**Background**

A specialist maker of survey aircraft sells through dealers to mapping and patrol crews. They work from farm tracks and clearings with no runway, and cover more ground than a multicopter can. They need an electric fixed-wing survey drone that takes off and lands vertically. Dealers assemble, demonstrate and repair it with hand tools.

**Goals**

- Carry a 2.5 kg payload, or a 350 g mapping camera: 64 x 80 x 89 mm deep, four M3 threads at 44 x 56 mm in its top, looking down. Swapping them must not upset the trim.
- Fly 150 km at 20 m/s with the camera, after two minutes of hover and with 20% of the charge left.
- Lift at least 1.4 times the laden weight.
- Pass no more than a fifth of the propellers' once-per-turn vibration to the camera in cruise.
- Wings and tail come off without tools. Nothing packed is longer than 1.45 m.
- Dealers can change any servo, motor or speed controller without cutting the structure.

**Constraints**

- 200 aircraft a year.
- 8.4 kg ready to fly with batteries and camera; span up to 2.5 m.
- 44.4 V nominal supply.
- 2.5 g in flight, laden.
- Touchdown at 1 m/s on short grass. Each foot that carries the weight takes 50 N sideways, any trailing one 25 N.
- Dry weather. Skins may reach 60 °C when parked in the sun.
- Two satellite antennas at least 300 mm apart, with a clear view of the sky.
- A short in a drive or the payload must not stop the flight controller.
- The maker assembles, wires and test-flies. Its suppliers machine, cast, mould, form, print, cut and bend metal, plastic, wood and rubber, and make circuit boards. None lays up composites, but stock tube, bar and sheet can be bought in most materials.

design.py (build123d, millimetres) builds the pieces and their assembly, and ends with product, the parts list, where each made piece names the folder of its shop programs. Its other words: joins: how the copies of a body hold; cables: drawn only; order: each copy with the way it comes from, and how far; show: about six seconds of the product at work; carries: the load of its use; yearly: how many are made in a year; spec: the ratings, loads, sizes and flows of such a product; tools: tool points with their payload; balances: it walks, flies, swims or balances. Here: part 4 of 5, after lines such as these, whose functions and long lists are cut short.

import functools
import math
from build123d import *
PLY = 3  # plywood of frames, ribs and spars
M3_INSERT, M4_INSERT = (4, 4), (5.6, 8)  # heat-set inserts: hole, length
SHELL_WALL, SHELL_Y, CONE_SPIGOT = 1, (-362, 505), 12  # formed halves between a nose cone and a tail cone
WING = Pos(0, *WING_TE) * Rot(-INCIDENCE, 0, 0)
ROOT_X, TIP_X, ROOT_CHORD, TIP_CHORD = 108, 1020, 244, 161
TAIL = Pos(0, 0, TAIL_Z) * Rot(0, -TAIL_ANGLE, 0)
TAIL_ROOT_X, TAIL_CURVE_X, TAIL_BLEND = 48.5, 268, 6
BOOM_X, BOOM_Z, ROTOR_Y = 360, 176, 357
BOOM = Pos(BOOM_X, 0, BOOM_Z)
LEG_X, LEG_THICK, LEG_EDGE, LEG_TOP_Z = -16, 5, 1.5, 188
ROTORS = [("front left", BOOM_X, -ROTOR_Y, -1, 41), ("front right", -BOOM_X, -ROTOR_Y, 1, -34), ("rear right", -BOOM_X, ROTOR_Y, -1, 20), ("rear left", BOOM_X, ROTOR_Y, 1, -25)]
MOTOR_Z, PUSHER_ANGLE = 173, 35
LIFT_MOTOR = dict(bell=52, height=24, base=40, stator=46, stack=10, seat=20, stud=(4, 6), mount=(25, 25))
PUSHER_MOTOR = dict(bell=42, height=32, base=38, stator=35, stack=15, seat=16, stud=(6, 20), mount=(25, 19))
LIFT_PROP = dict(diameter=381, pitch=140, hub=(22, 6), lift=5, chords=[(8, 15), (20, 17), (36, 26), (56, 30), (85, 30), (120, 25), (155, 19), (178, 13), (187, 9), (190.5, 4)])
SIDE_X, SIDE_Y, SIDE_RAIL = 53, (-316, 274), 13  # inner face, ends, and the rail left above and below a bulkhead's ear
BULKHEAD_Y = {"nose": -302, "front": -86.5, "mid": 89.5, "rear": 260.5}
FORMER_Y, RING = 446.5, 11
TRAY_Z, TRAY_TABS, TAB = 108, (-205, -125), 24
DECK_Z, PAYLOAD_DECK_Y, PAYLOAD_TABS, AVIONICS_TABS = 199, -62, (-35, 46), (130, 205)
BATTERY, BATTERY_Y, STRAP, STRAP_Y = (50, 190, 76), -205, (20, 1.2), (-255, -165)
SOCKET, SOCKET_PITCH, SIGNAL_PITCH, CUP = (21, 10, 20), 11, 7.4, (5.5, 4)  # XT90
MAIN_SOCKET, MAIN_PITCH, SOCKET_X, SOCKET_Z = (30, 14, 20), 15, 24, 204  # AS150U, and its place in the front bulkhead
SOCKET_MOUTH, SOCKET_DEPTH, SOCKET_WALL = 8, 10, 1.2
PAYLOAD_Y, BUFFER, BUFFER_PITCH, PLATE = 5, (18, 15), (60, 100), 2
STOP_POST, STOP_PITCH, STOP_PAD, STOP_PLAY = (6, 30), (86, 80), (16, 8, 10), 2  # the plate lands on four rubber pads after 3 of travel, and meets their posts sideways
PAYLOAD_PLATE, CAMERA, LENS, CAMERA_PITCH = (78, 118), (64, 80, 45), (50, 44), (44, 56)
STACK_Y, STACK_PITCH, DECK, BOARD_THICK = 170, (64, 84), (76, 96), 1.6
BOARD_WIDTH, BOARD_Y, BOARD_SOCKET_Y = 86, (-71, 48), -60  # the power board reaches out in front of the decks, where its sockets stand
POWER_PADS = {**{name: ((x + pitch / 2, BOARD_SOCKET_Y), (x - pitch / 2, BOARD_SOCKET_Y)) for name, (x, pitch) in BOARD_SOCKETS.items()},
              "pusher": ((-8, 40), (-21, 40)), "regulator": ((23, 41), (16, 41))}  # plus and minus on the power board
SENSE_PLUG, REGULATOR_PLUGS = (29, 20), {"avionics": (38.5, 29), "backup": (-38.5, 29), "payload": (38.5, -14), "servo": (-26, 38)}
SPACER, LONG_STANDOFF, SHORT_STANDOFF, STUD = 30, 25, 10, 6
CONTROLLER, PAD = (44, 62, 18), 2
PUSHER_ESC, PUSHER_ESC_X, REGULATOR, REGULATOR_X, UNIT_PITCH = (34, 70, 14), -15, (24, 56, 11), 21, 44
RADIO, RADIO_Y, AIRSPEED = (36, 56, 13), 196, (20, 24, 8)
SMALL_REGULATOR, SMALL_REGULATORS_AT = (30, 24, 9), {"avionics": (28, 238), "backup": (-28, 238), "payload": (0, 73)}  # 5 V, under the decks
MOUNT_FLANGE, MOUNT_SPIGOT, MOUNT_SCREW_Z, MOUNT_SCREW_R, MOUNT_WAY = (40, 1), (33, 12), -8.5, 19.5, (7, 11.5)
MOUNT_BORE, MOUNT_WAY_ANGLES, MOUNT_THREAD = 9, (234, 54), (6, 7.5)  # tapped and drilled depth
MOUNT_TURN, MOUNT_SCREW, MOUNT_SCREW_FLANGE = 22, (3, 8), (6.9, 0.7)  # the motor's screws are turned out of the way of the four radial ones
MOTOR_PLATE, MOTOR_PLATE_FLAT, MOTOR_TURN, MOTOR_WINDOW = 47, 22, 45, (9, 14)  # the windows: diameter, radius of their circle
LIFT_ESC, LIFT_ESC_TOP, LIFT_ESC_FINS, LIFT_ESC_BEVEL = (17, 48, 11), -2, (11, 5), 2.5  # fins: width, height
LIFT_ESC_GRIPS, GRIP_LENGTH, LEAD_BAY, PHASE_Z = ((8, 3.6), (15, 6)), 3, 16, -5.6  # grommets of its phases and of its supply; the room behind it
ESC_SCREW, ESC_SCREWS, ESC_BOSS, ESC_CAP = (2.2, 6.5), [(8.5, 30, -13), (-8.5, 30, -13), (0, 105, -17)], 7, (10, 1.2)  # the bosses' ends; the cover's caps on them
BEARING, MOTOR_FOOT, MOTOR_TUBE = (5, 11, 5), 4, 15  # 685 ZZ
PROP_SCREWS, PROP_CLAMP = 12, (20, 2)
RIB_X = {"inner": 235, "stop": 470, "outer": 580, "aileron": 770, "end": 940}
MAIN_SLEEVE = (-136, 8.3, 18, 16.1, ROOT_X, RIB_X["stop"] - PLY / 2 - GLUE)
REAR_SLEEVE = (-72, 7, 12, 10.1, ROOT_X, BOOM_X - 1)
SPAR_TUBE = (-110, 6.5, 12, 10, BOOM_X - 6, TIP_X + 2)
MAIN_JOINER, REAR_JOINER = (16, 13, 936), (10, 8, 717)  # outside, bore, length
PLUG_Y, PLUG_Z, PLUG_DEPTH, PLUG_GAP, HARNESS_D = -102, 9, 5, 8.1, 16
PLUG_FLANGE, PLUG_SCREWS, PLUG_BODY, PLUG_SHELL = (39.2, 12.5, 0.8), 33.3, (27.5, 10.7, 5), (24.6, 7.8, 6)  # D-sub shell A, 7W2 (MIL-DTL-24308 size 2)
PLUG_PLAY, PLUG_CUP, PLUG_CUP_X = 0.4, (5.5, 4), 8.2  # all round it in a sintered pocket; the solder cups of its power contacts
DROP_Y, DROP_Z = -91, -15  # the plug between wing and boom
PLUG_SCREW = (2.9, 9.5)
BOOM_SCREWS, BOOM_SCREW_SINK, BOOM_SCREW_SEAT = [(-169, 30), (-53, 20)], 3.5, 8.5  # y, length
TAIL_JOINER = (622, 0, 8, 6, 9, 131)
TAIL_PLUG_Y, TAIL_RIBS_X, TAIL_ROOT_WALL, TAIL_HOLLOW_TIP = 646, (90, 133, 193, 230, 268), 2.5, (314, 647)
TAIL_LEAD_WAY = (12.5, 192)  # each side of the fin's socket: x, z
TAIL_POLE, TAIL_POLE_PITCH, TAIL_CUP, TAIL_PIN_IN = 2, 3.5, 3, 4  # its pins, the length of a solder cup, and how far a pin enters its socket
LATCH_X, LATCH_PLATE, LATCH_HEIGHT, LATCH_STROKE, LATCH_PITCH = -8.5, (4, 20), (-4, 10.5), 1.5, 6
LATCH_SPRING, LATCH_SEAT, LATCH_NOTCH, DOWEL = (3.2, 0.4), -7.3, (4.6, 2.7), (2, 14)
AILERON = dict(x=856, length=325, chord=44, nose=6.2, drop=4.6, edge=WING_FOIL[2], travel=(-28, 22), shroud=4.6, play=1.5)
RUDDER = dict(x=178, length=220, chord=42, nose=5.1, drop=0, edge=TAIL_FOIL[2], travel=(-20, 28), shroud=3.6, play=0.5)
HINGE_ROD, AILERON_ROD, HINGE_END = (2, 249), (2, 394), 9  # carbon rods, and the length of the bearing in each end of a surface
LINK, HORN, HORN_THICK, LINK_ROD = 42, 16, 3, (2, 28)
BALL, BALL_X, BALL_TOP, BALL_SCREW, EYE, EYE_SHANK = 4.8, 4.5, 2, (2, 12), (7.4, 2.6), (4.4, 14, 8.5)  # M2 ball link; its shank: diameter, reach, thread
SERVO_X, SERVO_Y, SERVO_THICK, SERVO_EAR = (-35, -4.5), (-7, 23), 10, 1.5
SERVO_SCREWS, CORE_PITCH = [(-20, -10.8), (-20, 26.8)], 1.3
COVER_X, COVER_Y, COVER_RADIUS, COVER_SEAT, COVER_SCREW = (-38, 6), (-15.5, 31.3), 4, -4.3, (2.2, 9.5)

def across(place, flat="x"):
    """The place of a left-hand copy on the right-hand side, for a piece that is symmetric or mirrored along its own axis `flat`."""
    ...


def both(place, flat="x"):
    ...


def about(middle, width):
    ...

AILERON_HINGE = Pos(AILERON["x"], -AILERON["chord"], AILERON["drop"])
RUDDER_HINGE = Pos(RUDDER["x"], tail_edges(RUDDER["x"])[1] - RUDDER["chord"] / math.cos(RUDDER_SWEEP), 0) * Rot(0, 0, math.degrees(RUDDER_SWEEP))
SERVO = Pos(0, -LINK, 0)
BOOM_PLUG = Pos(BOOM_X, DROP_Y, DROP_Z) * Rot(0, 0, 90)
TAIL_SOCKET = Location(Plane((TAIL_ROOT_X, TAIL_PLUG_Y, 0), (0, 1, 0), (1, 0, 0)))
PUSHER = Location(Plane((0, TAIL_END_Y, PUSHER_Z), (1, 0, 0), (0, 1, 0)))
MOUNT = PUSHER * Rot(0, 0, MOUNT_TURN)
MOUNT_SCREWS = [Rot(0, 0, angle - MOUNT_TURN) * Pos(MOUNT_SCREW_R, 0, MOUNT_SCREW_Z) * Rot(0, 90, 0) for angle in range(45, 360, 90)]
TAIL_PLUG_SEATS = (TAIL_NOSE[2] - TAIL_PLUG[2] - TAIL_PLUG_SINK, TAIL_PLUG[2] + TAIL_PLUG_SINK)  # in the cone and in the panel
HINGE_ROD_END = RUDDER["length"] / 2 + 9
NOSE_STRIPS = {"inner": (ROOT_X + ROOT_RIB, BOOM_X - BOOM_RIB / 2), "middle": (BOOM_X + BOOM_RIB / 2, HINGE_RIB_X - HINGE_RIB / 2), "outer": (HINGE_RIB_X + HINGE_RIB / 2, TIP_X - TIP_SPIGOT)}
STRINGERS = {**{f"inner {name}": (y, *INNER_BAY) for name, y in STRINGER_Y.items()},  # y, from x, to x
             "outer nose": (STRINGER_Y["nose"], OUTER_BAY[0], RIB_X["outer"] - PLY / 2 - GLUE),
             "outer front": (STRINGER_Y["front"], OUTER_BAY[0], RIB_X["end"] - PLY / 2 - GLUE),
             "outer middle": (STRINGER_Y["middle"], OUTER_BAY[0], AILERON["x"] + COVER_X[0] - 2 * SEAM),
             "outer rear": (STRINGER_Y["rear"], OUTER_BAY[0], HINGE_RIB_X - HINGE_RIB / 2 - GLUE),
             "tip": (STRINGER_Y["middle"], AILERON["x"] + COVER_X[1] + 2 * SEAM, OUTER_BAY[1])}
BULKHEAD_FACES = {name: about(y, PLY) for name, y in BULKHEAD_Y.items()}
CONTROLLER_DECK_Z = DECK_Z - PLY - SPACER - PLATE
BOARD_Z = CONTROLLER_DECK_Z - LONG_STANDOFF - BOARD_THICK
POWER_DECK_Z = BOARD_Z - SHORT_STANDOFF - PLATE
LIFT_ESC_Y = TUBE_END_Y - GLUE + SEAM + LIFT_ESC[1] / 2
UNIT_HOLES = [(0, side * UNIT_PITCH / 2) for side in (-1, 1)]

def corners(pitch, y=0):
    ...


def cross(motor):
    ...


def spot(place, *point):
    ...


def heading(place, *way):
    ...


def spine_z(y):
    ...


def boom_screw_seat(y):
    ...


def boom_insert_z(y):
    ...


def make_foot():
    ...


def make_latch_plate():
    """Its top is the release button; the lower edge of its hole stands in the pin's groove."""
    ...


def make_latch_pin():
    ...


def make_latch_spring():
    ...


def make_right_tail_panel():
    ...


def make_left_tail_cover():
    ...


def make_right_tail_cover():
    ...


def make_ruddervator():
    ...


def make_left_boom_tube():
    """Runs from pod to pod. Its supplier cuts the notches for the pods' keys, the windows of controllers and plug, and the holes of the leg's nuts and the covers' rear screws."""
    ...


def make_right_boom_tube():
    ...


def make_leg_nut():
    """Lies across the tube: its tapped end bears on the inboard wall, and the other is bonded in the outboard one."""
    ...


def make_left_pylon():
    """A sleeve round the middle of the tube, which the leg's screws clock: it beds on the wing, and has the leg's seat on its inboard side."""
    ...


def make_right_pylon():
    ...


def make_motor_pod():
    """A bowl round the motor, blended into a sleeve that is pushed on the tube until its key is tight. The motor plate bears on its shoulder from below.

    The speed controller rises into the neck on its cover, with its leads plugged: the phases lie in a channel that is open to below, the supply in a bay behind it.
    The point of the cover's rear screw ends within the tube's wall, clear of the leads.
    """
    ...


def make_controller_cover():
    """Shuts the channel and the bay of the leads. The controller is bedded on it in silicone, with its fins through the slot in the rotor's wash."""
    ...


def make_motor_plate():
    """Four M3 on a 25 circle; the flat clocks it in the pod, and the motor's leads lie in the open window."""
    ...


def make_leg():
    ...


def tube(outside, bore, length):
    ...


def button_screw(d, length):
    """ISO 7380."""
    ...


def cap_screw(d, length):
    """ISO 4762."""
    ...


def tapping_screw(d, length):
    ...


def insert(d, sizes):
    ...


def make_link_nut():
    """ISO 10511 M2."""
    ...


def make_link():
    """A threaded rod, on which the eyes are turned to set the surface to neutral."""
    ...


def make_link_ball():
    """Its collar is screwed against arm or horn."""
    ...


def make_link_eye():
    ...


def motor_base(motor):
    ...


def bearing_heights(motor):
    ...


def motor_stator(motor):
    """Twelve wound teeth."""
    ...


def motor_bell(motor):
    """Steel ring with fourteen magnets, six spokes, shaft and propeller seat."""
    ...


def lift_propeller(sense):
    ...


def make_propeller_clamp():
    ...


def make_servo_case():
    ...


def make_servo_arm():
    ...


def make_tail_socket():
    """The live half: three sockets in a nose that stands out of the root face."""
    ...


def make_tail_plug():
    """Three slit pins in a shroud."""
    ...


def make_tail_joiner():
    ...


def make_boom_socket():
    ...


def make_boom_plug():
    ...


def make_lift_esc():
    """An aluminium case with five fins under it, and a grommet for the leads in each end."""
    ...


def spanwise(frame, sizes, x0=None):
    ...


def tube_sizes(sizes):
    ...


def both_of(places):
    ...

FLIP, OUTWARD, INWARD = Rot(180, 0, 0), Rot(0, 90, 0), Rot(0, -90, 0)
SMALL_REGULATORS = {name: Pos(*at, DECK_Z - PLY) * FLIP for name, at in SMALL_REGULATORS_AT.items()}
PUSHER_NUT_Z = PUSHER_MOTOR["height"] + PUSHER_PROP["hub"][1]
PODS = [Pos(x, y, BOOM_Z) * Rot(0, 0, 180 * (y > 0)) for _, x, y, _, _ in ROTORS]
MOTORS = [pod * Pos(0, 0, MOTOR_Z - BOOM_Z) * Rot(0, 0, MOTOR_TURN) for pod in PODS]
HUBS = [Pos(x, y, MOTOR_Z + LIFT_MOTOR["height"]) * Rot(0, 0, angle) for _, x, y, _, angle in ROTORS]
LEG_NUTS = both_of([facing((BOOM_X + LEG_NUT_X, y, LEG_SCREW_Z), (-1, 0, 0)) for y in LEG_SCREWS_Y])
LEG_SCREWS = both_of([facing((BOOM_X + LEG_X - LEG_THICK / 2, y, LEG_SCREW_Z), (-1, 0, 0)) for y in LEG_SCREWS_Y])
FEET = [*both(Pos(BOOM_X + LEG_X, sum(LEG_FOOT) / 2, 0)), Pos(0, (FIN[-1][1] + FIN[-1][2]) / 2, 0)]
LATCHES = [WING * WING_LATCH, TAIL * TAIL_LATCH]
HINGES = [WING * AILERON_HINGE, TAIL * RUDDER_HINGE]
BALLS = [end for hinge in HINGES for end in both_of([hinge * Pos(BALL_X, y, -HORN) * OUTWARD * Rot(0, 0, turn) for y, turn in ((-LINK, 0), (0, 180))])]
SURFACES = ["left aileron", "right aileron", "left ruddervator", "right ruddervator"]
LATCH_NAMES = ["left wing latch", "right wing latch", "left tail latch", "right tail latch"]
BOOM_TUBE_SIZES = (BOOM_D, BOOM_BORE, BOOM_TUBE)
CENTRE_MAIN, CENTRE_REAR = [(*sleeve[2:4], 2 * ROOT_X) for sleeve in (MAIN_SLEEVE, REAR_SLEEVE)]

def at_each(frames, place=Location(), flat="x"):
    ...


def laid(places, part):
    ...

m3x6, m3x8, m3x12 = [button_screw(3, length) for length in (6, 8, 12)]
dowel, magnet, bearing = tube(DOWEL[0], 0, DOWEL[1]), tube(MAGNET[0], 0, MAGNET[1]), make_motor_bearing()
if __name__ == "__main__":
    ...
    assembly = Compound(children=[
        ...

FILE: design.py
        across(HINGES[1]) * make_right_tail_panel(),  # Right tail panel
        TAIL * make_left_tail_cover(),  # Left tail cover
        across(TAIL) * make_right_tail_cover(),  # Right tail cover
        *laid(both(HINGES[1]), make_ruddervator()),  # Ruddervator
        *laid(both(HINGES[1] * Pos(HINGE_ROD_END, 0, 0) * INWARD), tube(HINGE_ROD[0], 0, HINGE_ROD[1])),  # Hinge rod
        *laid(both(spanwise(TAIL, TAIL_JOINER)), make_tail_joiner()),  # Tail joiner
        *laid(both(TAIL * TAIL_SOCKET), make_tail_socket()),  # Tail socket
        *laid(both(TAIL * TAIL_SOCKET), make_tail_plug()),  # Tail plug
        *laid(at_each(HINGES, SERVO, "z"), make_servo_case()),  # Servo
        *laid(at_each(HINGES, SERVO, "y"), make_servo_arm()),  # Servo arm
        *laid([servo for hinge in HINGES for servo in both_of([hinge * SERVO * Pos(x, y, COVER_SEAT) * FLIP for x, y in SERVO_SCREWS])], tapping_screw(*COVER_SCREW)),  # Cover screw
        *laid([ball * Pos(0, (LINK - LINK_ROD[1]) / 2, 0) * Rot(90, 0, 0) for ball in BALLS[::2]], make_link()),  # Link
        *laid(BALLS, make_link_eye()),  # Link eye
        *laid(BALLS, make_link_ball()),  # Link ball
        *laid([ball * Pos(0, 0, BALL_TOP) for ball in BALLS], cap_screw(*BALL_SCREW)),  # Link screw
        *laid([ball * Pos(0, 0, -BALL_X - HORN_THICK / 2) * FLIP for ball in BALLS], make_link_nut()),  # Link nut
        *laid(at_each(LATCHES, Pos(LATCH_X, LATCH_PITCH, 0)), make_latch_plate()),  # Latch plate
        *laid(at_each(LATCHES, INWARD), make_latch_pin()),  # Latch pin
        *laid(at_each(LATCHES, Pos(LATCH_X, LATCH_PITCH, LATCH_SEAT)), make_latch_spring()),  # Latch spring
        *laid(at_each(LATCHES, Pos(-0.5, 2 * LATCH_PITCH, 0) * INWARD), dowel),  # Latch dowel
        BOOM * make_left_pylon(),  # Left pylon
        across(BOOM) * make_right_pylon(),  # Right pylon
        *laid(both_of([WING * Pos(BOOM_X, y, boom_insert_z(y)) for y, _ in BOOM_SCREWS]), insert(4, M4_INSERT)),  # Boom insert
        *laid(both(WING * BOOM_PLUG), make_boom_socket()),  # Boom socket
        *laid(both(WING * BOOM_PLUG), make_boom_plug()),  # Boom plug
        *laid(both(WING * Pos(BOOM_X, BOOM_SCREWS[0][0], boom_screw_seat(BOOM_SCREWS[0][0]))), button_screw(4, BOOM_SCREWS[0][1])),  # Front boom screw
        *laid(both(WING * Pos(BOOM_X, BOOM_SCREWS[1][0], boom_screw_seat(BOOM_SCREWS[1][0]))), button_screw(4, BOOM_SCREWS[1][1])),  # Rear boom screw
        BOOM * make_left_boom_tube(),  # Left boom tube
        across(BOOM) * make_right_boom_tube(),  # Right boom tube
        *laid(PODS, make_motor_pod()),  # Motor pod
        *laid([pod * Pos(0, LIFT_ESC_Y, 0) for pod in PODS], make_lift_esc()),  # Lift speed controller
        *laid(PODS, make_controller_cover()),  # Controller cover
        *laid([pod * Pos(x, y, z - ESC_CAP[1]) * FLIP for pod in PODS for x, y, z in ESC_SCREWS], tapping_screw(*ESC_SCREW)),  # Controller screw
        *laid([motor * Rot(0, 0, -MOTOR_TURN) for motor in MOTORS], make_motor_plate()),  # Motor plate
        *laid(MOTORS, motor_base(LIFT_MOTOR)),  # Lift motor base
        *laid(MOTORS, motor_stator(LIFT_MOTOR)),  # Lift motor stator
        *laid([motor * Pos(0, 0, z) for motor in MOTORS for z in bearing_heights(LIFT_MOTOR)], bearing),  # Lift motor bearing
        *laid([hub * Pos(0, 0, -LIFT_MOTOR["height"]) for hub in HUBS], motor_bell(LIFT_MOTOR)),  # Lift motor bell
        *laid([motor * Pos(x, y, -PLATE) * FLIP for motor in MOTORS for x, y in cross(LIFT_MOTOR)], m3x6),  # Lift motor screw
        *laid(HUBS[0::2], lift_propeller(-1)),  # Clockwise propeller
        *laid(HUBS[1::2], lift_propeller(1)),  # Anticlockwise propeller
        *laid([hub * Pos(0, 0, LIFT_PROP["hub"][1]) for hub in HUBS], make_propeller_clamp()),  # Propeller clamp
        *laid([hub * Pos(x, 0, LIFT_PROP["hub"][1] + PROP_CLAMP[1]) for hub in HUBS for x in about(0, PROP_SCREWS)], m3x12),  # Propeller screw
        *laid(both(Pos(BOOM_X + LEG_X, 0, 0)), make_leg()),  # Leg
        *laid(LEG_NUTS, make_leg_nut()),  # Leg nut
        *laid(LEG_SCREWS, button_screw(4, 16)),  # Leg screw
        *laid(FEET, make_foot()),  # Foot
    ])


# The product

def copies(name, *numbers):
    return [f"{name}-{k}" for k in numbers]


def share(name, index, count):
    """The copies that belong to one of several like units."""
    return copies(name, *range(index * count + 1, (index + 1) * count + 1))


def made(material, finish, *names):
    return {name: {"folder": name.lower().replace(" ", "_"), "material": material, "finish": finish} for name in names}


def handed(*names):
    return [f"{side} {name}" for name in names for side in ("Left", "Right")]


def standard(size, *names):
    return {name: {"bought": size} for name in names}


def stainless(size, *names):
    return {name: {"bought": size, "finish": "stainless steel"} for name in names}


def unit(what, material, finish, grams, **more):
    return {"bought": what, "material": material, "finish": finish, "grams": grams, **more}


def carbon(outside, bore, length, finish="black plastic", worked=""):
    what = f"carbon fibre tube {outside} x {bore} x {length}" if bore else f"carbon fibre rod {outside} x {length}"
    return unit(what + worked, "carbon fibre", finish, round(math.pi / 4 * (outside ** 2 - bore ** 2) * length * 0.00155, 1))


def thread(d, start, end, male=False):
    return {"male": male, "d": d, "pitch": {2: 0.4, 3: 0.5, 4: 0.7, 6: 1}[d], "from": list(start), "to": list(end)}


def tapped(holes, depth=5.5, z=0):
    return [thread(3, (x, y, z), (x, y, z + depth)) for x, y in holes]


def standoff_unit(length, grams):
    return unit(f"male-female hexagon standoff M3 x {length} + {STUD}, 5.5 across flats, brass", "brass", "brass", grams,
                threads=[thread(3, (0, 0, 0), (0, 0, -STUD), True), thread(3, (0, 0, length), (0, 0, length - STUD - 1))])


LIFT_UNIT = "brushless outrunner motor 4610, 260 rpm/V, 12S, 28 A, 1100 W"
PUSHER_UNIT = "brushless outrunner motor 3515, 280 rpm/V, 12S, 30 A, 1200 W"
SERVO_UNIT = "thin wing servo 30 x 30 x 10, steel gears, 6 V, 2 A, 0.7 N m"
BALL_LINK = "ball link M2 with 4.8 ball, free of play"
WHITE, BLACK = "white paint", "black plastic"
SPARS = ["Inner spar", "Outer spar", "Inner rear spar", "Rear spar", *(f"{name.capitalize()} stringer" for name in STRINGERS)]

PIECES = {
    **made("ABS", WHITE, *handed("shell", "upper skin", "lower skin")),
    **made("PA12", WHITE, "Nose cone", "Tail cone", "Fin", "Battery hatch", "Belly hatch", "Front cap", "Main cap", "Tail cap", "Aileron", "Ruddervator", "Motor pod", "Controller cover",
           *handed("stub", "wing tip", "wing cover", "tail panel", "tail cover", "pylon")),
    **made("PA12", "white plastic", "Hatch lug", "Hatch sill", "Boom rib", "Stop rib", "Hinge rib", "Front spine strap", "Rear spine strap",
           *handed("root rib", "servo frame", *(f"{name} nose strip" for name in NOSE_STRIPS))),
    **made("plywood", "plywood", "Side frame", "Nose bulkhead", "Front bulkhead", "Mid bulkhead", "Rear bulkhead", "Tail former", "Front keel", "Rear keel", "Battery tray",
           "Payload deck", "Avionics deck", "Inner rib", "Outer rib", "Aileron rib", "End rib", *SPARS),
    **made("phenolic laminate", BLACK, "Stack deck"),
    **made("phenolic laminate", WHITE, "Leg"),
    **made("aluminium 6061-T6", "black anodised aluminium", "Motor plate", "Payload plate", "Stop bar", "Pusher mount"),
    **made("aluminium 6061-T6", "anodised aluminium", "Nose bush", "Leg nut"),
    **made("aluminium 7075-T6", "black anodised aluminium", "Latch plate"),
    **made("stainless steel 303", "stainless steel", "Latch pin"),
    **made("stainless steel 304", "stainless steel", "Latch spring"),
    **made("rubber", "light grey rubber", "Foot"),
    **made("rubber", "black rubber", "Stop pad"),
    **made("FR4", "green plastic", "Power board"),
    **stainless("ISO7380 M3x6", "Unit screw", "Camera screw", "Lift motor screw"),
    **stainless("ISO7380 M3x8", "Hatch screw", "Spacer screw", "Stack screw", "Radio screw", "Bar screw"),
    **stainless("ISO7380 M4x16", "Leg screw"),
    **standard("ISO7380 M3x12", "Propeller screw"),
    **standard("ISO7380 M3x16", "Pusher motor screw"),
    **stainless("ISO4762 M{}x{}".format(*BALL_SCREW), "Link screw"),
    **stainless("ISO10511 M2", "Link nut"),
    **stainless("ROD M{}x{}".format(*LINK_ROD), "Link"),
    **standard("TAPPING {}x{}".format(*ESC_SCREW), "Controller screw"),
    **stainless("ISO7380 M4x6", "Lower buffer screw"),
    **stainless("ISO7380 M4x8", "Upper buffer screw"),
    **stainless(f"ISO7380 M4x{BOOM_SCREWS[0][1]}", "Front boom screw"),
    **stainless(f"ISO7380 M4x{BOOM_SCREWS[1][1]}", "Rear boom screw"),
    **standard("TAPPING {}x{}".format(*COVER_SCREW), "Cover screw"),
    **standard("TAPPING {}x{}".format(*PLUG_SCREW), "Socket screw", "Plug screw"),
    **standard("INSERT M3x4", "Hatch insert"),
    **standard("ISO2338 2x14", "Latch dowel"),
    **standard("ISO2338 5x16", "Fin dowel"),
    **standard("MAGNET 6x3", "Magnet"),
    **standard("ISO7089 M6", "Propeller washer"),
    **standard("ISO7040 M6", "Propeller nut"),
    "Main centre sleeve": carbon(*CENTRE_MAIN),
    "Rear centre sleeve": carbon(*CENTRE_REAR),
    "Main joiner": carbon(*MAIN_JOINER),
    "Rear joiner": carbon(*REAR_JOINER),
    "Main sleeve": carbon(*tube_sizes(MAIN_SLEEVE)),
    "Rear sleeve": carbon(*tube_sizes(REAR_SLEEVE)),
    "Spar tube": carbon(*tube_sizes(SPAR_TUBE)),
    "Tail joiner": carbon(*tube_sizes(TAIL_JOINER), worked=", ground to h8, ends chamfered"),
    "Hinge rod": carbon(HINGE_ROD[0], 0, HINGE_ROD[1], worked=", ground to h8"),
    "Aileron rod": carbon(AILERON_ROD[0], 0, AILERON_ROD[1], worked=", ground to h8"),
    **{f"{hand} boom tube": carbon(*BOOM_TUBE_SIZES, WHITE, f", cut and drilled, {hand.lower()}") for hand in ("Left", "Right")},  # bought bare and painted with the boom
    "Boom insert": unit("heat-set insert M4 x 8, 6.3 over the knurl, for a 5.6 hole", "brass", "brass", 1, threads=[thread(4, (0, 0, 0), (0, 0, -M4_INSERT[1]))]),
    **{name: unit("flanged button head screw ISO 7380-2 M{} x {}".format(*MOUNT_SCREW), "stainless steel", "stainless steel", 0.7,
                  threads=[thread(3, (0, 0, 0), (0, 0, -MOUNT_SCREW[1]), True)]) for name in ("Mount screw", "Post screw")},
    "Lift motor base": unit(LIFT_UNIT, "aluminium", "black anodised aluminium", 14, threads=tapped(cross(LIFT_MOTOR), MOTOR_FOOT)),
    "Lift motor stator": unit(LIFT_UNIT, "steel", "copper", 82),
    "Lift motor bearing": unit(LIFT_UNIT, "steel", "steel", 1.8),
    "Lift motor bell": unit(LIFT_UNIT, "steel", "black anodised aluminium", 56, threads=tapped([(x, 0) for x in about(0, PROP_SCREWS)], -4.5, LIFT_MOTOR["height"])),
    "Pusher motor base": unit(PUSHER_UNIT, "aluminium", "black anodised aluminium", 15, threads=tapped(cross(PUSHER_MOTOR), MOTOR_FOOT)),
    "Pusher motor stator": unit(PUSHER_UNIT, "steel", "copper", 84),
    "Pusher motor bearing": unit(PUSHER_UNIT, "steel", "steel", 1.8),
    "Pusher motor bell": unit(PUSHER_UNIT, "steel", "black anodised aluminium", 66,
                              threads=[thread(6, (0, 0, PUSHER_NUT_Z - 2), (0, 0, PUSHER_MOTOR["height"] + PUSHER_MOTOR["stud"][1]), True)]),
    "Clockwise propeller": unit("carbon propeller 15 x 5.5, clockwise", "carbon fibre", "#2b2b2b plastic", 22),
    "Anticlockwise propeller": unit("carbon propeller 15 x 5.5, anticlockwise", "carbon fibre", "#2b2b2b plastic", 22),
    "Pusher propeller": unit("carbon propeller 14 x 8, pusher", "carbon fibre", "#2b2b2b plastic", 28),
    "Propeller clamp": unit("propeller cover plate 20, two holes at 12", "aluminium", "black anodised aluminium", 1.5),
    "Servo": unit(SERVO_UNIT, "aluminium", "black anodised aluminium", 21),
    "Servo arm": unit(SERVO_UNIT, "PA6", "white plastic", 2),
    "Cable bush": unit("nylon cable bush 7 x 6.3 x 13", "PA6", BLACK, 0.1),
    "Link eye": unit(BALL_LINK, "PA6", "white plastic", 0.2, threads=[thread(2, (0, EYE_SHANK[1], 0), (0, EYE_SHANK[1] - EYE_SHANK[2], 0))]),
    "Link ball": unit(BALL_LINK, "steel", "steel", 0.4),
    "Lift speed controller": unit("brushless speed controller 12S, 40 A, slim, in a sealed finned case, with bullet plugs on its leads", "aluminium", "aluminium", 24),
    "Pusher speed controller": unit("brushless speed controller 12S, 60 A, with heat sink", "aluminium", "black anodised aluminium", 62, threads=tapped(UNIT_HOLES)),
    "Regulator": unit("switching regulator 12S to 6 V, 10 A, with an ideal diode in its output", "aluminium", "aluminium", 30, threads=tapped(UNIT_HOLES)),
    **{f"{name.capitalize()} regulator": unit("switching regulator 12S to 5 V, 6 A", "aluminium", "aluminium", 16) for name in SMALL_REGULATORS},
    "Compass": unit("three-axis magnetometer with CAN output, 5 V, 0.2 W", "ABS", BLACK, 4),
    "Service socket": unit("USB-C extension socket for the autopilot", "ABS", BLACK, 4),
    "Flight controller": unit("autopilot with inertial sensors, barometer, two isolated 5 V supply inputs and 14 outputs on a separate servo rail, 5 V, 3 W", "aluminium", "dark grey plastic", 75),
    "Foam pad": unit("self-adhesive damping foam pad 40 x 58 x 2", "foam", "black rubber", 1),
    "Radio": unit("data and video radio 2.4 GHz, 5 V, 5 W", "aluminium", "aluminium", 42, threads=tapped(UNIT_HOLES)),
    "Receiver": unit("remote control receiver 868 MHz, 5 V, 0.3 W", "ABS", BLACK, 5),
    "Heading antenna": unit("satellite receiver with helix antenna, 15 across, 5 V", "ABS", BLACK, 9),
    "Position antenna": unit("satellite receiver with 24 patch antenna, 5 V", "ceramic", "tan plastic", 19),
    "Link antenna": unit("stub antenna 2.4 GHz", "ABS", BLACK, 4),
    "Airspeed sensor": unit("differential pressure sensor 7 kPa, 5 V", "ABS", BLACK, 5),
    "Pitot tube": unit("pitot-static tube 6 x 120", "aluminium", "aluminium", 7),
    "Camera": unit("mapping camera 24 MP with 25 mm lens, 5 V, 6 W", "aluminium", "dark grey plastic", 350, threads=tapped(corners(CAMERA_PITCH))),
    "Camera window": unit("optical glass disc 54 x 1.5", "glass", "clear", 8.6),
    "Battery": unit("lithium-polymer pack 6S, 22.2 V, 18 Ah, 180 A, with protection, thermistor and balance lead", "plastic", "#35508c plastic", 1540),
    "Battery strap": unit("hook-and-loop strap 20 x 450", "webbing", "black fabric", 7, flexible=True),
    "Battery socket": unit("AS150U anti-spark panel socket, 70 A, 150 A peak", "PA6", BLACK, 16),
    "Battery plug": unit("AS150U plug, 70 A, 150 A peak", "PA6", BLACK, 14),
    "Supply socket": unit("AS150U board socket, 70 A, 150 A peak", "PA6", BLACK, 15),
    "Supply plug": unit("AS150U plug, 70 A, 150 A peak", "PA6", BLACK, 14),
    "Branch socket": unit("XT90 board socket, 45 A, 90 A peak", "PA6", "yellow plastic", 8),
    "Branch plug": unit("XT90 plug, 45 A, 90 A peak", "PA6", "yellow plastic", 7),
    "Boom socket": unit("XT90 (2+2) socket, 45 A, 90 A peak, and two signal pins", "PA6", BLACK, 8),
    "Boom plug": unit("XT90 (2+2) plug, 45 A, 90 A peak, and two signal pins", "PA6", BLACK, 8),
    "Wing socket": unit("D-sub 7W2 socket with high-conductivity size 8 contacts, 2 x 70 A and 5 x 5 A", "steel", "zinc steel", 11),
    "Wing plug": unit("D-sub 7W2 plug with high-conductivity size 8 contacts, 2 x 70 A and 5 x 5 A", "steel", "zinc steel", 10),
    "Tail socket": unit("MR30 three-pole socket, gold contacts, 15 A", "PA6", BLACK, 1),
    "Tail plug": unit("MR30 three-pole plug, gold pins of 2, 15 A", "PA6", BLACK, 1),
    **{name: unit(f"aluminium round spacer M3 x {length}, threaded, outside 6", "aluminium", "aluminium", 1.8, threads=tapped([(0, 0)], length))
       for name, length in (("Stack spacer", SPACER), ("Stop post", STOP_POST[1]))},
    "Long standoff": standoff_unit(LONG_STANDOFF, 5.5),
    "Short standoff": standoff_unit(SHORT_STANDOFF, 2.2),
    "Buffer": unit("hollow silicone camera damper 18 x 15, 4 N/mm, 40 N, two tapped M4 ends", "silicone", "black rubber", 4,
                   threads=[thread(4, (0, 0, 0), (0, 0, 5.2)), thread(4, (0, 0, BUFFER[1]), (0, 0, BUFFER[1] - 5.2))]),
}

X, Y, Z, MINUS_X, MINUS_Y, MINUS_Z = (1, 0, 0), (0, 1, 0), (0, 0, 1), (-1, 0, 0), (0, -1, 0), (0, 0, -1)
BULKHEADS = [f"{name.capitalize()} bulkhead-1" for name in BULKHEAD_Y]
SHELLS, DECKS = ["Left shell-1", "Right shell-1"], ["Battery tray-1", "Payload deck-1", "Avionics deck-1"]
RIBS = ["Inner rib", "Stop rib", "Outer rib", "Hinge rib", "Aileron rib", "End rib"]
SPINE_STRAPS = ["Front spine strap-1", "Rear spine strap-1"]
BOARD_PAIRS = [("Supply socket-1", "Supply plug-1"), ("Branch socket-1", "Branch plug-1"), ("Branch socket-2", "Branch plug-2")]
SIDES = [(1, "Left", (0, 3)), (2, "Right", (1, 2))]  # number of the copy, hand, and the rotors on its boom
PROPELLERS = ["Clockwise propeller-1", "Anticlockwise propeller-1", "Clockwise propeller-2", "Anticlockwise propeller-2"]
SURFACE_COPIES = copies("Aileron", 1, 2) + copies("Ruddervator", 1, 2)


def joined(how, first, *others):
    return [[first, other, how] for other in others]


def fuselage_joins():
    joins = joined("glue", *SHELLS)
    for k, shell in enumerate(SHELLS, 1):
        joins += joined("glue", f"Side frame-{k}", *BULKHEADS, *DECKS, "Main centre sleeve-1", "Rear centre sleeve-1")
        joins += joined("glue", shell, f"Side frame-{k}", *BULKHEADS, *SPINE_STRAPS, "Tail former-1", "Front keel-1", "Rear keel-1", "Nose cone-1", "Tail cone-1", "Front cap-1", "Main cap-1", "Tail cap-1")
        joins += joined("glue", f"Hatch lug-{k}", BULKHEADS[2 * k - 1]) + joined("press", f"Hatch lug-{k}", *share("Hatch insert", k - 1, 2))
        joins += joined("glue", f"Magnet-{k}", "Hatch sill-1") + joined("glue", f"Magnet-{k + 2}", "Battery hatch-1") + joined("magnet", f"Magnet-{k}", f"Magnet-{k + 2}")
        joins += joined("glue", f"Battery socket-{k}", "Front bulkhead-1") + joined("press", f"Battery socket-{k}", f"Battery plug-{k}")
        joins += joined("tie", f"Battery strap-{k}", "Battery-1", "Battery-2", "Battery tray-1") + joined("glue", f"Stop bar-{k}", *share("Stop pad", k - 1, 2))
    for socket, plug in BOARD_PAIRS:
        joins += joined("solder", socket, "Power board-1") + joined("press", socket, plug)
    pairs = [("Front keel", "Battery tray"), ("Rear keel", "Rear bulkhead"), ("Rear keel", "Tail former"), ("Hatch sill", "Front bulkhead"), ("Nose bush", "Nose cone"),
             ("Pitot tube", "Nose bush"), ("Airspeed sensor", "Nose bulkhead"), ("Receiver", "Avionics deck"), ("Camera window", "Belly hatch"), ("Heading antenna", "Tail cap"),
             ("Position antenna", "Main cap"), ("Link antenna", "Front cap"), ("Cable bush", "Pusher mount"), ("Foam pad", "Stack deck"), ("Foam pad", "Flight controller"),
             ("Avionics regulator", "Avionics deck"), ("Backup regulator", "Avionics deck"), ("Payload regulator", "Payload deck"), ("Compass", "Rear keel"), ("Service socket", "Mid bulkhead")]
    return joins + [[f"{a}-1", f"{b}-1", "glue"] for a, b in pairs] + joined("glue", "Fin-1", "Tail cone-1", "Foot-3", *copies("Fin dowel", 1, 2))


def side_joins(k, hand, rotors):
    own = lambda *names: [f"{name}-{k}" for name in names]
    stub, root, tip, frame, upper, lower, panel, pylon = [f"{hand} {name}-1" for name in ("stub", "root rib", "wing tip", "servo frame", "upper skin", "lower skin", "tail panel", "pylon")]
    inside = [root, tip, *own("Boom rib", *SPARS, *RIBS), *(f"{hand} {name} nose strip-1" for name in NOSE_STRIPS)]
    joins = joined("glue", stub, f"{hand} shell-1", "Main centre sleeve-1", "Rear centre sleeve-1", f"Latch dowel-{k}")
    joins += joined("glue", upper, lower, frame, *inside) + joined("glue", lower, *inside)
    joins += joined("glue", root, *own("Main sleeve", "Rear sleeve", "Latch pin")) + joined("glue", f"Boom rib-{k}", *own("Main sleeve", "Rear sleeve", "Spar tube", "Boom socket"))
    joins += joined("glue", f"Main sleeve-{k}", f"Stop rib-{k}") + joined("glue", pylon, f"Boom plug-{k}")
    joins += joined("glue", f"Spar tube-{k}", tip, *own(*RIBS[1:])) + joined("glue", tip, f"Aileron rod-{k}") + joined("glue", frame, f"Rear spar-{k}")
    joins += joined("glue", panel, f"Latch pin-{k + 2}", *own("Tail joiner", "Tail plug", "Hinge rod")) + joined("glue", "Tail cone-1", f"Tail socket-{k}", f"Latch dowel-{k + 2}")
    joins += joined("press", pylon, *share("Boom insert", k - 1, 2)) + joined("glue", f"Leg-{k}", f"Foot-{k}")
    joins += joined("glue", f"{hand} boom tube-1", pylon, *share("Leg nut", k - 1, 2))
    for n in rotors:
        joins += joined("glue", f"Motor pod-{n + 1}", f"{hand} boom tube-1", f"Motor plate-{n + 1}") + joined("glue", f"Controller cover-{n + 1}", f"Lift speed controller-{n + 1}")
    return joins


def mechanism():
    """Bodies, joints, loops, stops, springs and drives."""
    bodies, joints, loops, stops, springs, drives = {"frame": []}, [], [], [], [], []
    hinge = lambda name, on, at, axis, **more: joints.append({"name": name, "type": "hinge", "on": on, "moves": name, "at": at, "axis": axis, **more})
    for n, (corner, x, y, sense, _) in enumerate(ROTORS):
        name = f"{corner} rotor"
        bodies[name] = [f"Lift motor bell-{n + 1}", PROPELLERS[n], f"Propeller clamp-{n + 1}", *share("Propeller screw", n, 2)]
        hinge(name, "frame", (x, y, MOTOR_Z + 10), (0, 0, sense))
        drives.append({"joint": name, "by": [f"Lift motor stator-{n + 1}", f"Lift motor bell-{n + 1}"], "rated": 0.55, "peak": 0.95, "speed": 50400})
    bodies["pusher"] = ["Pusher motor bell-1", "Pusher propeller-1", "Propeller washer-1", "Propeller nut-1"]
    hinge("pusher", "frame", spot(PUSHER, 0, 0, 14), Y)
    drives.append({"joint": "pusher", "by": ["Pusher motor stator-1", "Pusher motor bell-1"], "rated": 0.5, "peak": 0.9, "speed": 48000})
    for n, (name, place) in enumerate(zip(SURFACES, at_each(HINGES))):
        servo, link, axis = f"{name} servo", f"{name} link", heading(place, *X)
        on_arm, on_horn = [[f"Link {part}-{2 * n + end}" for part in ("ball", "screw", "nut")] for end in (1, 2)]
        bodies |= {servo: [f"Servo arm-{n + 1}", *on_arm], link: [f"Link-{n + 1}", *share("Link eye", n, 2)], name: [SURFACE_COPIES[n], *on_horn]}
        hinge(servo, "frame", spot(place, 0, -LINK, 0), axis, range=(AILERON, RUDDER)[n // 2]["travel"])
        hinge(link, servo, spot(BALLS[2 * n], 0, 0, 0), axis)
        hinge(name, "frame", spot(place, 0, 0, 0), axis)
        loops.append({"between": [link, name], "at": spot(BALLS[2 * n + 1], 0, 0, 0), "axis": axis})
        drives.append({"joint": servo, "by": [f"Servo-{n + 1}", f"Servo arm-{n + 1}"], "rated": 0.3, "peak": 0.7, "speed": 500})
    for n, (name, place) in enumerate(zip(LATCH_NAMES, at_each(LATCHES, Pos(LATCH_X, LATCH_PITCH, 0))), 1):
        bodies[name] = [f"Latch plate-{n}"]
        joints.append({"name": name, "type": "slide", "on": "frame", "moves": name, "at": spot(place, 0, 0, 0), "axis": heading(place, *MINUS_Z), "range": [0, LATCH_STROKE]})
        stops += [{"joint": name, "at": end, "between": [f"Latch plate-{n}", f"Latch dowel-{n}"]} for end in (0, LATCH_STROKE)]
        springs.append({"copy": f"Latch spring-{n}", "from": ["frame", spot(place, 0, 0, LATCH_SEAT)], "to": [name, spot(place, 0, 0, LATCH_NOTCH[1])]})
    return {"bodies": bodies, "joints": joints, "loops": loops, "stops": stops, "springs": springs, "drives": drives}


def put(names, way=None, travel=30, **more):
    return {"put": [names] if isinstance(names, str) else names, **({"from": way, "travel": travel} if way else {}), **more}

def group(name, steps, way, travel, **more):
    return [{"group": name, "steps": steps}, put(f"@{name}", way, travel, **more)]


def stack_order():
    """Every lead of the stack is plugged, so that it comes out through the belly again, level by level."""
    four, (sockets, plugs) = range(1, 5), map(list, zip(*BOARD_PAIRS))
    steps = group("controller level", [put("Stack deck-1"), put("Regulator-2", MINUS_Z), put(copies("Unit screw", 5, 6), Z), put("Foam pad-1", Z), put("Flight controller-1", Z)], MINUS_Z, 120)
    steps += [put(copies("Long standoff", *four), MINUS_Z, 100), *group("board with sockets", [put("Power board-1"), put(sockets, Z)], MINUS_Z, 80), put(copies("Short standoff", *four), MINUS_Z, 80)]
    steps += group("power level", [put("Stack deck-2"), put(["Pusher speed controller-1", "Regulator-1"], MINUS_Z), put(copies("Unit screw", *four), Z)], MINUS_Z, 60)
    return steps + [put(copies("Stack screw", *four), MINUS_Z, 60), put(plugs, Z, 15)]


def frame_order():
    """The plywood frame is slotted together, takes the avionics while it is open all round, and is closed in between the shells."""
    four = range(1, 5)
    steps = [put("Side frame-2")]
    for k, way in ((1, Y), (2, MINUS_Y)):
        steps += group(f"bulkhead with lug {k}", [put(f"Hatch lug-{k}"), put(share("Hatch insert", k - 1, 2), MINUS_Z, 10), put(BULKHEADS[2 * k - 1], (0, -way[1], 0), 10)], X, 40)
    steps += [put([BULKHEADS[0], BULKHEADS[2]], X, 40), put(DECKS, X, 120), put("Side frame-1", X, 40), put("Front keel-1", MINUS_Z, 40), put("Rear keel-1", Y), put("Tail former-1", Y),
              put(["Main centre sleeve-1", "Rear centre sleeve-1"], X, 170), put("Hatch sill-1", MINUS_Y), put(copies("Magnet", 1, 2), Z), put(copies("Battery socket", 1, 2), MINUS_Y),
              put("Airspeed sensor-1", MINUS_Y), put("Radio-1", Z), put(copies("Radio screw", 1, 2), MINUS_Z, 120),
              put(["Receiver-1", "Avionics regulator-1", "Backup regulator-1"], path=[(0, 0, -20), (0, -60, 0), (0, 0, -100)]), put("Payload regulator-1", MINUS_Z, 120),
              put("Service socket-1", MINUS_Y, 10), put("Compass-1", X, 10),
              put(copies("Stack spacer", *four), MINUS_Z, 120), put(copies("Spacer screw", *four), Z), put(copies("Buffer", *four), MINUS_Z, 120), put(copies("Upper buffer screw", *four), Z),
              put(copies("Stop post", *four), MINUS_Z, 120), put(copies("Post screw", *four), Z), *stack_order(), put("Left shell-1", X, 110), put(SPINE_STRAPS, MINUS_X, 100)]
    steps += group("nose", [put("Nose cone-1"), put("Nose bush-1", MINUS_Y), put("Pitot tube-1", MINUS_Y, 40)], MINUS_X, 120)
    steps += [put("Tail cone-1", MINUS_X, 100), put("Right shell-1", MINUS_X, 110)]
    steps += group("fin with dowels", [put("Fin-1"), put(copies("Fin dowel", 1, 2), Z), put("Foot-3", MINUS_Z)], MINUS_Z, 30)
    for name, antenna in (("Front", "Link"), ("Main", "Position"), ("Tail", "Heading")):
        steps += group(f"{name.lower()} antenna", [put(f"{name} cap-1"), put(f"{antenna} antenna-1", MINUS_Z, 15)], Z, 40)
    motor = ["Pusher motor base-1", "Pusher motor stator-1", *copies("Pusher motor bearing", 1, 2), "Pusher motor bell-1"]
    steps += group("pusher drive", [put(motor), put("Pusher mount-1", MINUS_Y), put("Cable bush-1", MINUS_Y), put(copies("Pusher motor screw", *four), MINUS_Y)], Y, 30)
    return steps + [put(f"Mount screw-{k}", heading(MOUNT * screw, *Z), 15) for k, screw in enumerate(MOUNT_SCREWS, 1)]


def equipment_order():
    """The payload goes in through the belly."""
    four = range(1, 5)
    steps = group("payload", [put("Camera-1"), put("Payload plate-1", Z), put(copies("Camera screw", *four), Z)], MINUS_Z, 120)
    steps += [put(copies("Lower buffer screw", *four), MINUS_Z, 120)]
    for k in (1, 2):
        steps += group(f"payload stop {k}", [put(f"Stop bar-{k}"), put(share("Stop pad", k - 1, 2), Z)], MINUS_Z, 120)
    steps += [put(copies("Bar screw", *four), MINUS_Z, 120)]
    return steps + group("belly cover", [put("Belly hatch-1"), put("Camera window-1", Z)], MINUS_Z, 50) + [put(copies("Hatch screw", *four), MINUS_Z)]


def servo_order(n, cover):
    out, down = heading(at_each(HINGES, flat="y")[n], *X), heading(at_each(HINGES)[n], *MINUS_Z)
    ends = [put([f"Link eye-{end + 1}", f"Link ball-{end + 1}"], heading(BALLS[end], *MINUS_Y), 12) for end in (2 * n, 2 * n + 1)]
    return [put([f"Servo-{n + 1}", f"Servo arm-{n + 1}"], down), put(cover, down), put(share("Cover screw", n, 2), down),
            *group(f"{SURFACES[n]} pushrod", [put(f"Link-{n + 1}"), *ends], out, 10), put(share("Link screw", n, 2), out, 15), put(share("Link nut", n, 2), [-v for v in out], 8)]


def side_order(k, hand, rotors):
    own = lambda *names: [f"{name}-{k}" for name in names]
    wing, tail, rudder = [both(frame, "y")[k - 1] for frame in (WING, TAIL, HINGES[1])]
    out, inward, up, down = [heading(wing, *way) for way in (X, MINUS_X, Z, MINUS_Z)]
    tail_out, tail_in, tail_up = [heading(tail, *way) for way in (X, MINUS_X, Z)]
    pressed = lambda n, frame: {f"Latch plate-{n}": heading(frame, 0, 0, -LATCH_STROKE)}

    steps = [put(f"{hand} stub-1", out, 60), put(own("Wing socket"), out), put(share("Socket screw", k - 1, 2), out), put(own("Tail socket"), tail_out)]
    for n, way, side in ((k, up, out), (k + 2, tail_up, tail_out)):
        steps += [put(f"Latch spring-{n}", way), put(f"Latch plate-{n}", way), put(f"Latch dowel-{n}", side)]

    boom = [put(f"{hand} boom tube-1"), put(share("Leg nut", k - 1, 2), out)]
    boom += group(f"{hand.lower()} pylon with inserts", [put(f"{hand} pylon-1"), put(share("Boom insert", k - 1, 2), up)], Y, 460)
    boom += [put(own("Leg"), inward), put(share("Leg screw", k - 1, 2), inward), put(own("Foot"), MINUS_Z), put(own("Boom plug"), up, 40)]
    for n, way in zip(rotors, (MINUS_Y, Y)):
        motor = [f"Lift motor base-{n + 1}", f"Lift motor stator-{n + 1}", *share("Lift motor bearing", n, 2), f"Lift motor bell-{n + 1}"]
        pod = [put(f"Motor pod-{n + 1}"), put(f"Motor plate-{n + 1}", MINUS_Z)]
        controller = [put(f"Controller cover-{n + 1}"), put(f"Lift speed controller-{n + 1}", Z)]
        boom += [*group(f"{ROTORS[n][0]} pod", pod, way, 70), put(motor, Z), put(share("Lift motor screw", n, 4), MINUS_Z),
                 *group(f"{ROTORS[n][0]} controller", controller, MINUS_Z, 30), put(share("Controller screw", n, len(ESC_SCREWS)), MINUS_Z)]

    panel = [put(f"{hand} lower skin-1"), put([*own(*SPARS), *(f"{hand} {name} nose strip-1" for name in NOSE_STRIPS)], up), put([f"{hand} root rib-1", *own("Boom rib", *RIBS)], up, 40),
             put(own("Main sleeve", "Rear sleeve"), inward, 370), put(own("Spar tube"), out, 680), put(f"{hand} servo frame-1", up),
             put(own("Boom socket"), down), put(f"{hand} upper skin-1", up, 40), put(f"{hand} wing tip-1", out)]
    panel += [put(own("Aileron"), heading(both(WING)[k - 1], *Y), 60), put(own("Aileron rod"), out, 420), *servo_order(k - 1, f"{hand} wing cover-1")]
    panel += [put(own("Latch pin", "Wing plug"), inward), put(share("Plug screw", k - 1, 2), inward)]
    panel += [*group(f"{hand.lower()} boom", boom, down, 40), put(own("Front boom screw", "Rear boom screw"), up, 40)]
    steps += group(f"{hand.lower()} wing", panel, out, 370, aside=pressed(k, wing))

    fin = [put(f"{hand} tail panel-1"), put(own("Ruddervator"), heading(both(HINGES[1])[k - 1], *Y), 60), put(own("Hinge rod"), heading(rudder, *MINUS_X), 260),
           put([f"Latch pin-{k + 2}", *own("Tail joiner", "Tail plug")], tail_in, 90), *servo_order(k + 1, f"{hand} tail cover-1")]
    return steps + group(f"{hand.lower()} tail", fin, tail_out, 50, aside=pressed(k + 2, tail))


def flight_order():
    """In the field the propellers go on while the motors are dead; the batteries are plugged in last."""
    steps = [put(PROPELLERS, Z), put(copies("Propeller clamp", *range(1, 5)), Z), put(copies("Propeller screw", *range(1, 9)), Z),
             put("Pusher propeller-1", Y), put("Propeller washer-1", Y), put("Propeller nut-1", Y)]
    steps += [put("Battery-1", Z, 140), put("Battery-2", Z, 140), put(copies("Battery strap", 1, 2), in_place="threaded"), put(copies("Battery plug", 1, 2), MINUS_Y, 15)]
    return steps + [{"group": "battery cover", "steps": [put("Battery hatch-1"), put(copies("Magnet", 3, 4), MINUS_Z)]},
                    put("@battery cover", turn={"at": (0, SHELL_Y[0], spine_z(SHELL_Y[0])), "axis": X, "angle": 6}, path=[(0, 10, 5), (0, 0, 80)])]


def lead(d, colour, *points):
    """Straight runs between the points, joined by bends of a little over three diameters."""
    points = [Vector(p) for p in points]
    ways = [(b - a).normalized() for a, b in zip(points, points[1:])]
    through = [(points[0], ways[0])]
    for corner, before, after in zip(points[1:], ways, ways[1:]):
        back = max(3.15 * d * math.tan(math.radians(before.get_angle(after)) / 2), d)
        through += [(corner - before * back, before), (corner + after * back, after)]
    through.append((points[-1], ways[-1]))
    return {"d": d, "finish": f"{colour} rubber", "through": [["frame", [round(v, 2) for v in at], [round(v, 3) for v in way]] for at, way in through]}


def servo_lead(*points, first=CORE_PITCH, last=CORE_PITCH):
    """Minus, plus and signal side by side; they spread to the pitch of the contacts at their first and last point."""
    points, cores = [Vector(p) for p in points], []
    ways = [(b - a).normalized() for a, b in zip(points, points[1:])]
    beside = [Vector(Z).cross(a + b).normalized() for a, b in zip(ways[:1] + ways, ways + ways[-1:])]
    pitches = [first, *[CORE_PITCH] * (len(points) - 2), last]
    for k, colour in enumerate(("brown", "red", "orange"), -1):
        cores.append(lead(1.2, colour, *[point + side * pitch * k for point, side, pitch in zip(points, beside, pitches)]))
    return cores


def pad(name, pole, rise=0.0):
    x, y = POWER_PADS[name][pole]
    return x, STACK_Y + y, BOARD_Z + BOARD_THICK + rise


def controller_port(side, k, reach):
    """The way into the k-th socket on one side of the flight controller, from `reach` off the centre line."""
    y, z = STACK_Y + 12 * (k - 1.5), PORT_Z
    return [(side * reach, y, z), (side * (CONTROLLER[0] / 2 - 1.5), y, z)]


def controller_end(end, x, y):
    """The way into the row of sockets in the flight controller's front (-1) or rear (1), from y."""
    return [(x, y, PORT_Z), (x, STACK_Y + end * (CONTROLLER[1] / 2 - 1.5), PORT_Z)]


POLES = ("red", "black")
PORT_Z, PLUG_HEIGHT = CONTROLLER_DECK_Z + PLATE + PAD + CONTROLLER[2] / 2, 2 * SOCKET[2] - SOCKET_MOUTH
DOWN_Y, OVER_SLEEVES_Z = STACK_Y + BOARD_SOCKET_Y, 227  # where the harness drops behind the mid bulkhead, and its height over the sleeves


def battery_cables():
    back, front, top = BULKHEAD_FACES["front"][0] + MAIN_SOCKET[2] - SOCKET_MOUTH, BULKHEAD_FACES["front"][0] - MAIN_SOCKET[2], TRAY_Z + BATTERY[2]
    inner, outer = about(SOCKET_X, MAIN_PITCH)
    leads = [lead(5, "red", (inner, back, SOCKET_Z), (inner, back + 17, SOCKET_Z), (-inner, back + 17, SOCKET_Z), (-inner, back, SOCKET_Z))]
    for pole, side in enumerate((1, -1)):
        x, y, z = pad("battery", pole, PLUG_HEIGHT)
        leads += [lead(5, POLES[(pole + k) % 2], (side * at, front, SOCKET_Z), (side * at, front - 25, SOCKET_Z), (side * at, front - 25, top)) for k, at in enumerate((outer, inner))]
        leads.append(lead(5, POLES[pole], (side * outer, back, SOCKET_Z), (side * outer, back + 24, SOCKET_Z), (x, -10, OVER_SLEEVES_Z), (x, y, OVER_SLEEVES_Z), (x, y, z)))
    return leads


def wing_cables(side):
    wing = lambda x, y, z: spot(WING, side * x, y, z)
    name, rear, plug = ("left wing", "right wing")[side < 0], ROOT_X - PLUG_DEPTH - PLUG_BODY[2], ROOT_X - PLUG_DEPTH + PLUG_GAP + PLUG_BODY[2]
    high, lane, cup = OVER_SLEEVES_Z - 7.5, PLUG_Y - 1, DROP_Z + SOCKET[2] + CUP[1] / 2
    leads = []
    for pole, colour in enumerate(POLES):
        aft = side * (1 - 2 * pole)
        contact, (x, y, z), (_, way_y, _) = PLUG_Y + PLUG_CUP_X * aft, pad(name, pole, PLUG_HEIGHT), wing(0, PLUG_Y + 4.3 * aft, PLUG_Z)
        leads.append(lead(4, colour, wing(rear - 4, contact, PLUG_Z), wing(rear - 9, contact, PLUG_Z), wing(76, PLUG_Y + 4.3 * aft, PLUG_Z), wing(SIDE_X, PLUG_Y + 4.3 * aft, PLUG_Z),
                          (x, way_y, high), (x, y, high), (x, y, z)))
        y = DROP_Y + aft * SOCKET_PITCH / 2
        leads.append(lead(4, colour, wing(plug + 4, contact, PLUG_Z), wing(plug + 20, contact, PLUG_Z), wing(200, lane + 5 * aft, cup), wing(260, lane + 5 * aft, cup),
                          wing(320, y, cup), wing(BOOM_X - CUP[0] / 2, y, cup)))
    for way in (-1, 1):
        leads.append(lead(1.6, "white", wing(plug, PLUG_Y + way, PLUG_Z), wing(plug + 24, PLUG_Y + way, PLUG_Z), wing(200, lane + way, cup), wing(260, lane + way, cup),
                          wing(320, DROP_Y + 1.2 * way, cup), wing(BOOM_X + way * SIGNAL_PITCH / 2, DROP_Y + 1.2 * way, cup)))
    servo = lambda x: wing(*spot(AILERON_HINGE * SERVO, x, 8, -2))
    leads += servo_lead(wing(plug, PLUG_Y, PLUG_Z + 1.5), wing(plug + 24, PLUG_Y, PLUG_Z + 1.5), wing(200, lane, 12), wing(260, lane, 12), wing(320, DROP_Y - 1, 12.6),
                        wing(BOOM_X + 10, DROP_Y - 1, 12.6), wing(BOOM_X + 32, DROP_Y - 1, 8), wing(BOOM_X + 62, -75, 8), wing(RIB_X["aileron"] + 8, -75, 6.5), servo(-48), servo(SERVO_X[0]))
    x = side * 16
    return leads + [lead(3.4, "grey", wing(rear, PLUG_Y, PLUG_Z), wing(abs(x), PLUG_Y, PLUG_Z), (x, 68, high), (x, DOWN_Y, high), *controller_end(-1, x, DOWN_Y))]


def boom_cables(side):
    """From the back of the boom's plug to both speed controllers, along the bottom of the tube and under the leg's nuts."""
    under = lambda x, y, depth: spot(WING, side * (BOOM_X + x), DROP_Y + y, DROP_Z + SOCKET_MOUTH - SOCKET[2] - depth)
    middle, esc, leads = under(0, 0, 0)[1], ROTOR_Y - LIFT_ESC_Y - LIFT_ESC[1] / 2 - GRIP_LENGTH, []
    for way in (-1, 1):
        along = lambda x, z, start: [(side * (BOOM_X + x), y, BOOM_Z + z) for y in (middle + start * way, way * esc)]
        for pole, colour in enumerate(POLES):
            out = 1 - 2 * pole
            y = side * out * SOCKET_PITCH / 2
            leads.append(lead(4, colour, under(out * 4.8, y, 4), under(out * 4.8, 20 * way, 4), *along(2.1 * out, -6.4, 45)))
        leads.append(lead(1.6, "white", under(way * SIGNAL_PITCH / 2, 0, 1), under(way * SIGNAL_PITCH / 2, 30 * way, 1), *along(6 * way, -5.2, 65)))
    return leads


def tail_cables(side):
    tail = lambda x, y, z: spot(both(TAIL)[side < 0], side * x, y, z)
    servo = lambda x: tail(*spot(RUDDER_HINGE * SERVO, x, 8, -2.5))
    way = lambda y: (side * TAIL_LEAD_WAY[0], y, TAIL_LEAD_WAY[1])
    return [*servo_lead(*controller_port(side, 3, 39)[::-1], (side * 39, 226, PORT_Z), (side * 26, BULKHEAD_Y["rear"], PORT_Z), (side * 22, FORMER_Y, 190), way(600),
                        way(TAIL_JOINER[0] + 8), tail(12, TAIL_PLUG_Y, 0), tail(TAIL_ROOT_X + TAIL_PLUG_SEATS[0] - TAIL_CUP, TAIL_PLUG_Y, 0), last=TAIL_POLE_PITCH),
            *servo_lead(tail(TAIL_ROOT_X + TAIL_PLUG_SEATS[1] + TAIL_CUP, TAIL_PLUG_Y, 0), tail(TAIL_RIBS_X[0] + 8, TAIL_PLUG_Y, 0), servo(-48), servo(SERVO_X[0]), first=TAIL_POLE_PITCH)]


def motor_cables():
    esc, back, winding = LIFT_ESC_Y - LIFT_ESC[1] / 2 - GRIP_LENGTH, STACK_Y + PUSHER_ESC[1] / 2, MOTOR_Z - BOOM_Z + MOTOR_FOOT + 1
    leads = [lead(2.4, "black", *[spot(pod, x, y, z) for y, z in ((esc, PHASE_Z), (MOTOR_WINDOW[1], PHASE_Z), (MOTOR_WINDOW[1], winding))]) for pod in PODS for x in (-2.5, 0, 2.5)]
    for k, turn, high in ((-1, -30, 214.5), (0, 210, 211), (1, 90, 213)):
        x, z = PUSHER_ESC_X + 0.5 + 3 * k, POWER_DECK_Z - 8
        way = lambda depth: spot(MOUNT * Rot(0, 0, MOUNT_WAY_ANGLES[0]) * Pos(MOUNT_WAY[1], 0, depth) * Rot(0, 0, turn), 1.7, 0, 0)
        leads.append(lead(2.8, "black", (x, back, z), (x, back + 14, z), (x, BULKHEAD_Y["rear"] - 8, 140), (x, FORMER_Y, 180), (3 * k - 1, 590, 212), (3 * k - 1, 670, high), way(-28), way(MOTOR_FOOT + 1)))
    for name, d, far, end in (("pusher", 3.2, 234, back), ("regulator", 2, 226, STACK_Y + REGULATOR[1] / 2)):
        for pole, colour in enumerate(POLES):
            x, y, z = pad(name, pole, 3.6 * d)
            leads.append(lead(d, colour, pad(name, pole), (x, y, z), (x, far, z), (x, far, POWER_DECK_Z - 3.5), (x, end, POWER_DECK_Z - 3.5)))
    return leads


def supply_cables():
    """The servo rail, the three 5 V rails, and what the flight controller hears from the board and tells the pusher."""
    low, far, board = POWER_DECK_Z - 7, 230, BOARD_Z + BOARD_THICK
    leads = [lead(2.2, colour, (x, STACK_Y + REGULATOR[1] / 2, low), (x, far, low), *controller_end(1, x, far)) for colour, x in zip(POLES, (13.4, 11))]
    end, high, (x, y) = STACK_Y + REGULATOR[1] / 2, CONTROLLER_DECK_Z - 7, REGULATOR_PLUGS["servo"]
    leads.append(lead(2.6, "grey", (x, STACK_Y + y, board), (x, STACK_Y + y, high + 3.5), (x, end, high + 3.5)))
    leads += [lead(2.2, colour, (x - 6, end, high), (x, far, high), *controller_end(1, x, far)) for colour, x in zip(POLES, (-11.6, -14))]
    leads.append(lead(1.6, "grey", (-1, STACK_Y + PUSHER_ESC[1] / 2, low), (-1, far, low), *controller_end(1, -1, far)))
    unit_z, lane = DECK_Z - PLY - SMALL_REGULATOR[2], board + 16
    for name, side in (("avionics", 1), ("backup", -1)):
        (x, y), (_, unit_y) = REGULATOR_PLUGS[name], SMALL_REGULATORS_AT[name]
        leads.append(lead(2.6, "grey", (x, STACK_Y + y, board), (x, STACK_Y + y, lane), (x, unit_y + 8, lane), (x, unit_y + 8, unit_z)))
        leads.append(lead(3, "grey", (side * 17, unit_y, unit_z), *controller_end(1, side * 17, unit_y)))
    front, under, over, turn = SMALL_REGULATORS_AT["backup"][1] - SMALL_REGULATOR[1] / 2, unit_z + 4, DECK_Z + 7, 152
    leads.append(lead(2.2, "red", (-22, front, under), (-22, turn, under), (-14, turn, over), (-14, RADIO_Y - RADIO[1] / 2, over)))
    (x, y), (_, unit_y) = REGULATOR_PLUGS["payload"], SMALL_REGULATORS_AT["payload"]
    leads.append(lead(2.6, "grey", (x, STACK_Y + y, board), (x, STACK_Y + y, lane), (44, 134, lane), (44, 100, lane), (10, unit_y + 5, lane + 8), (10, unit_y + 5, unit_z)))
    leads.append(lead(2.6, "red", (-8, unit_y, unit_z), (-8, unit_y, 160), (-8, PAYLOAD_Y + CAMERA[1] / 2, 160)))
    x, y = SENSE_PLUG[0], STACK_Y + SENSE_PLUG[1]
    return leads + [lead(2.2, "grey", (x, y, board), (x, y, board + 15), (46, y - 14, board + 15), *controller_port(1, 2, 46))]
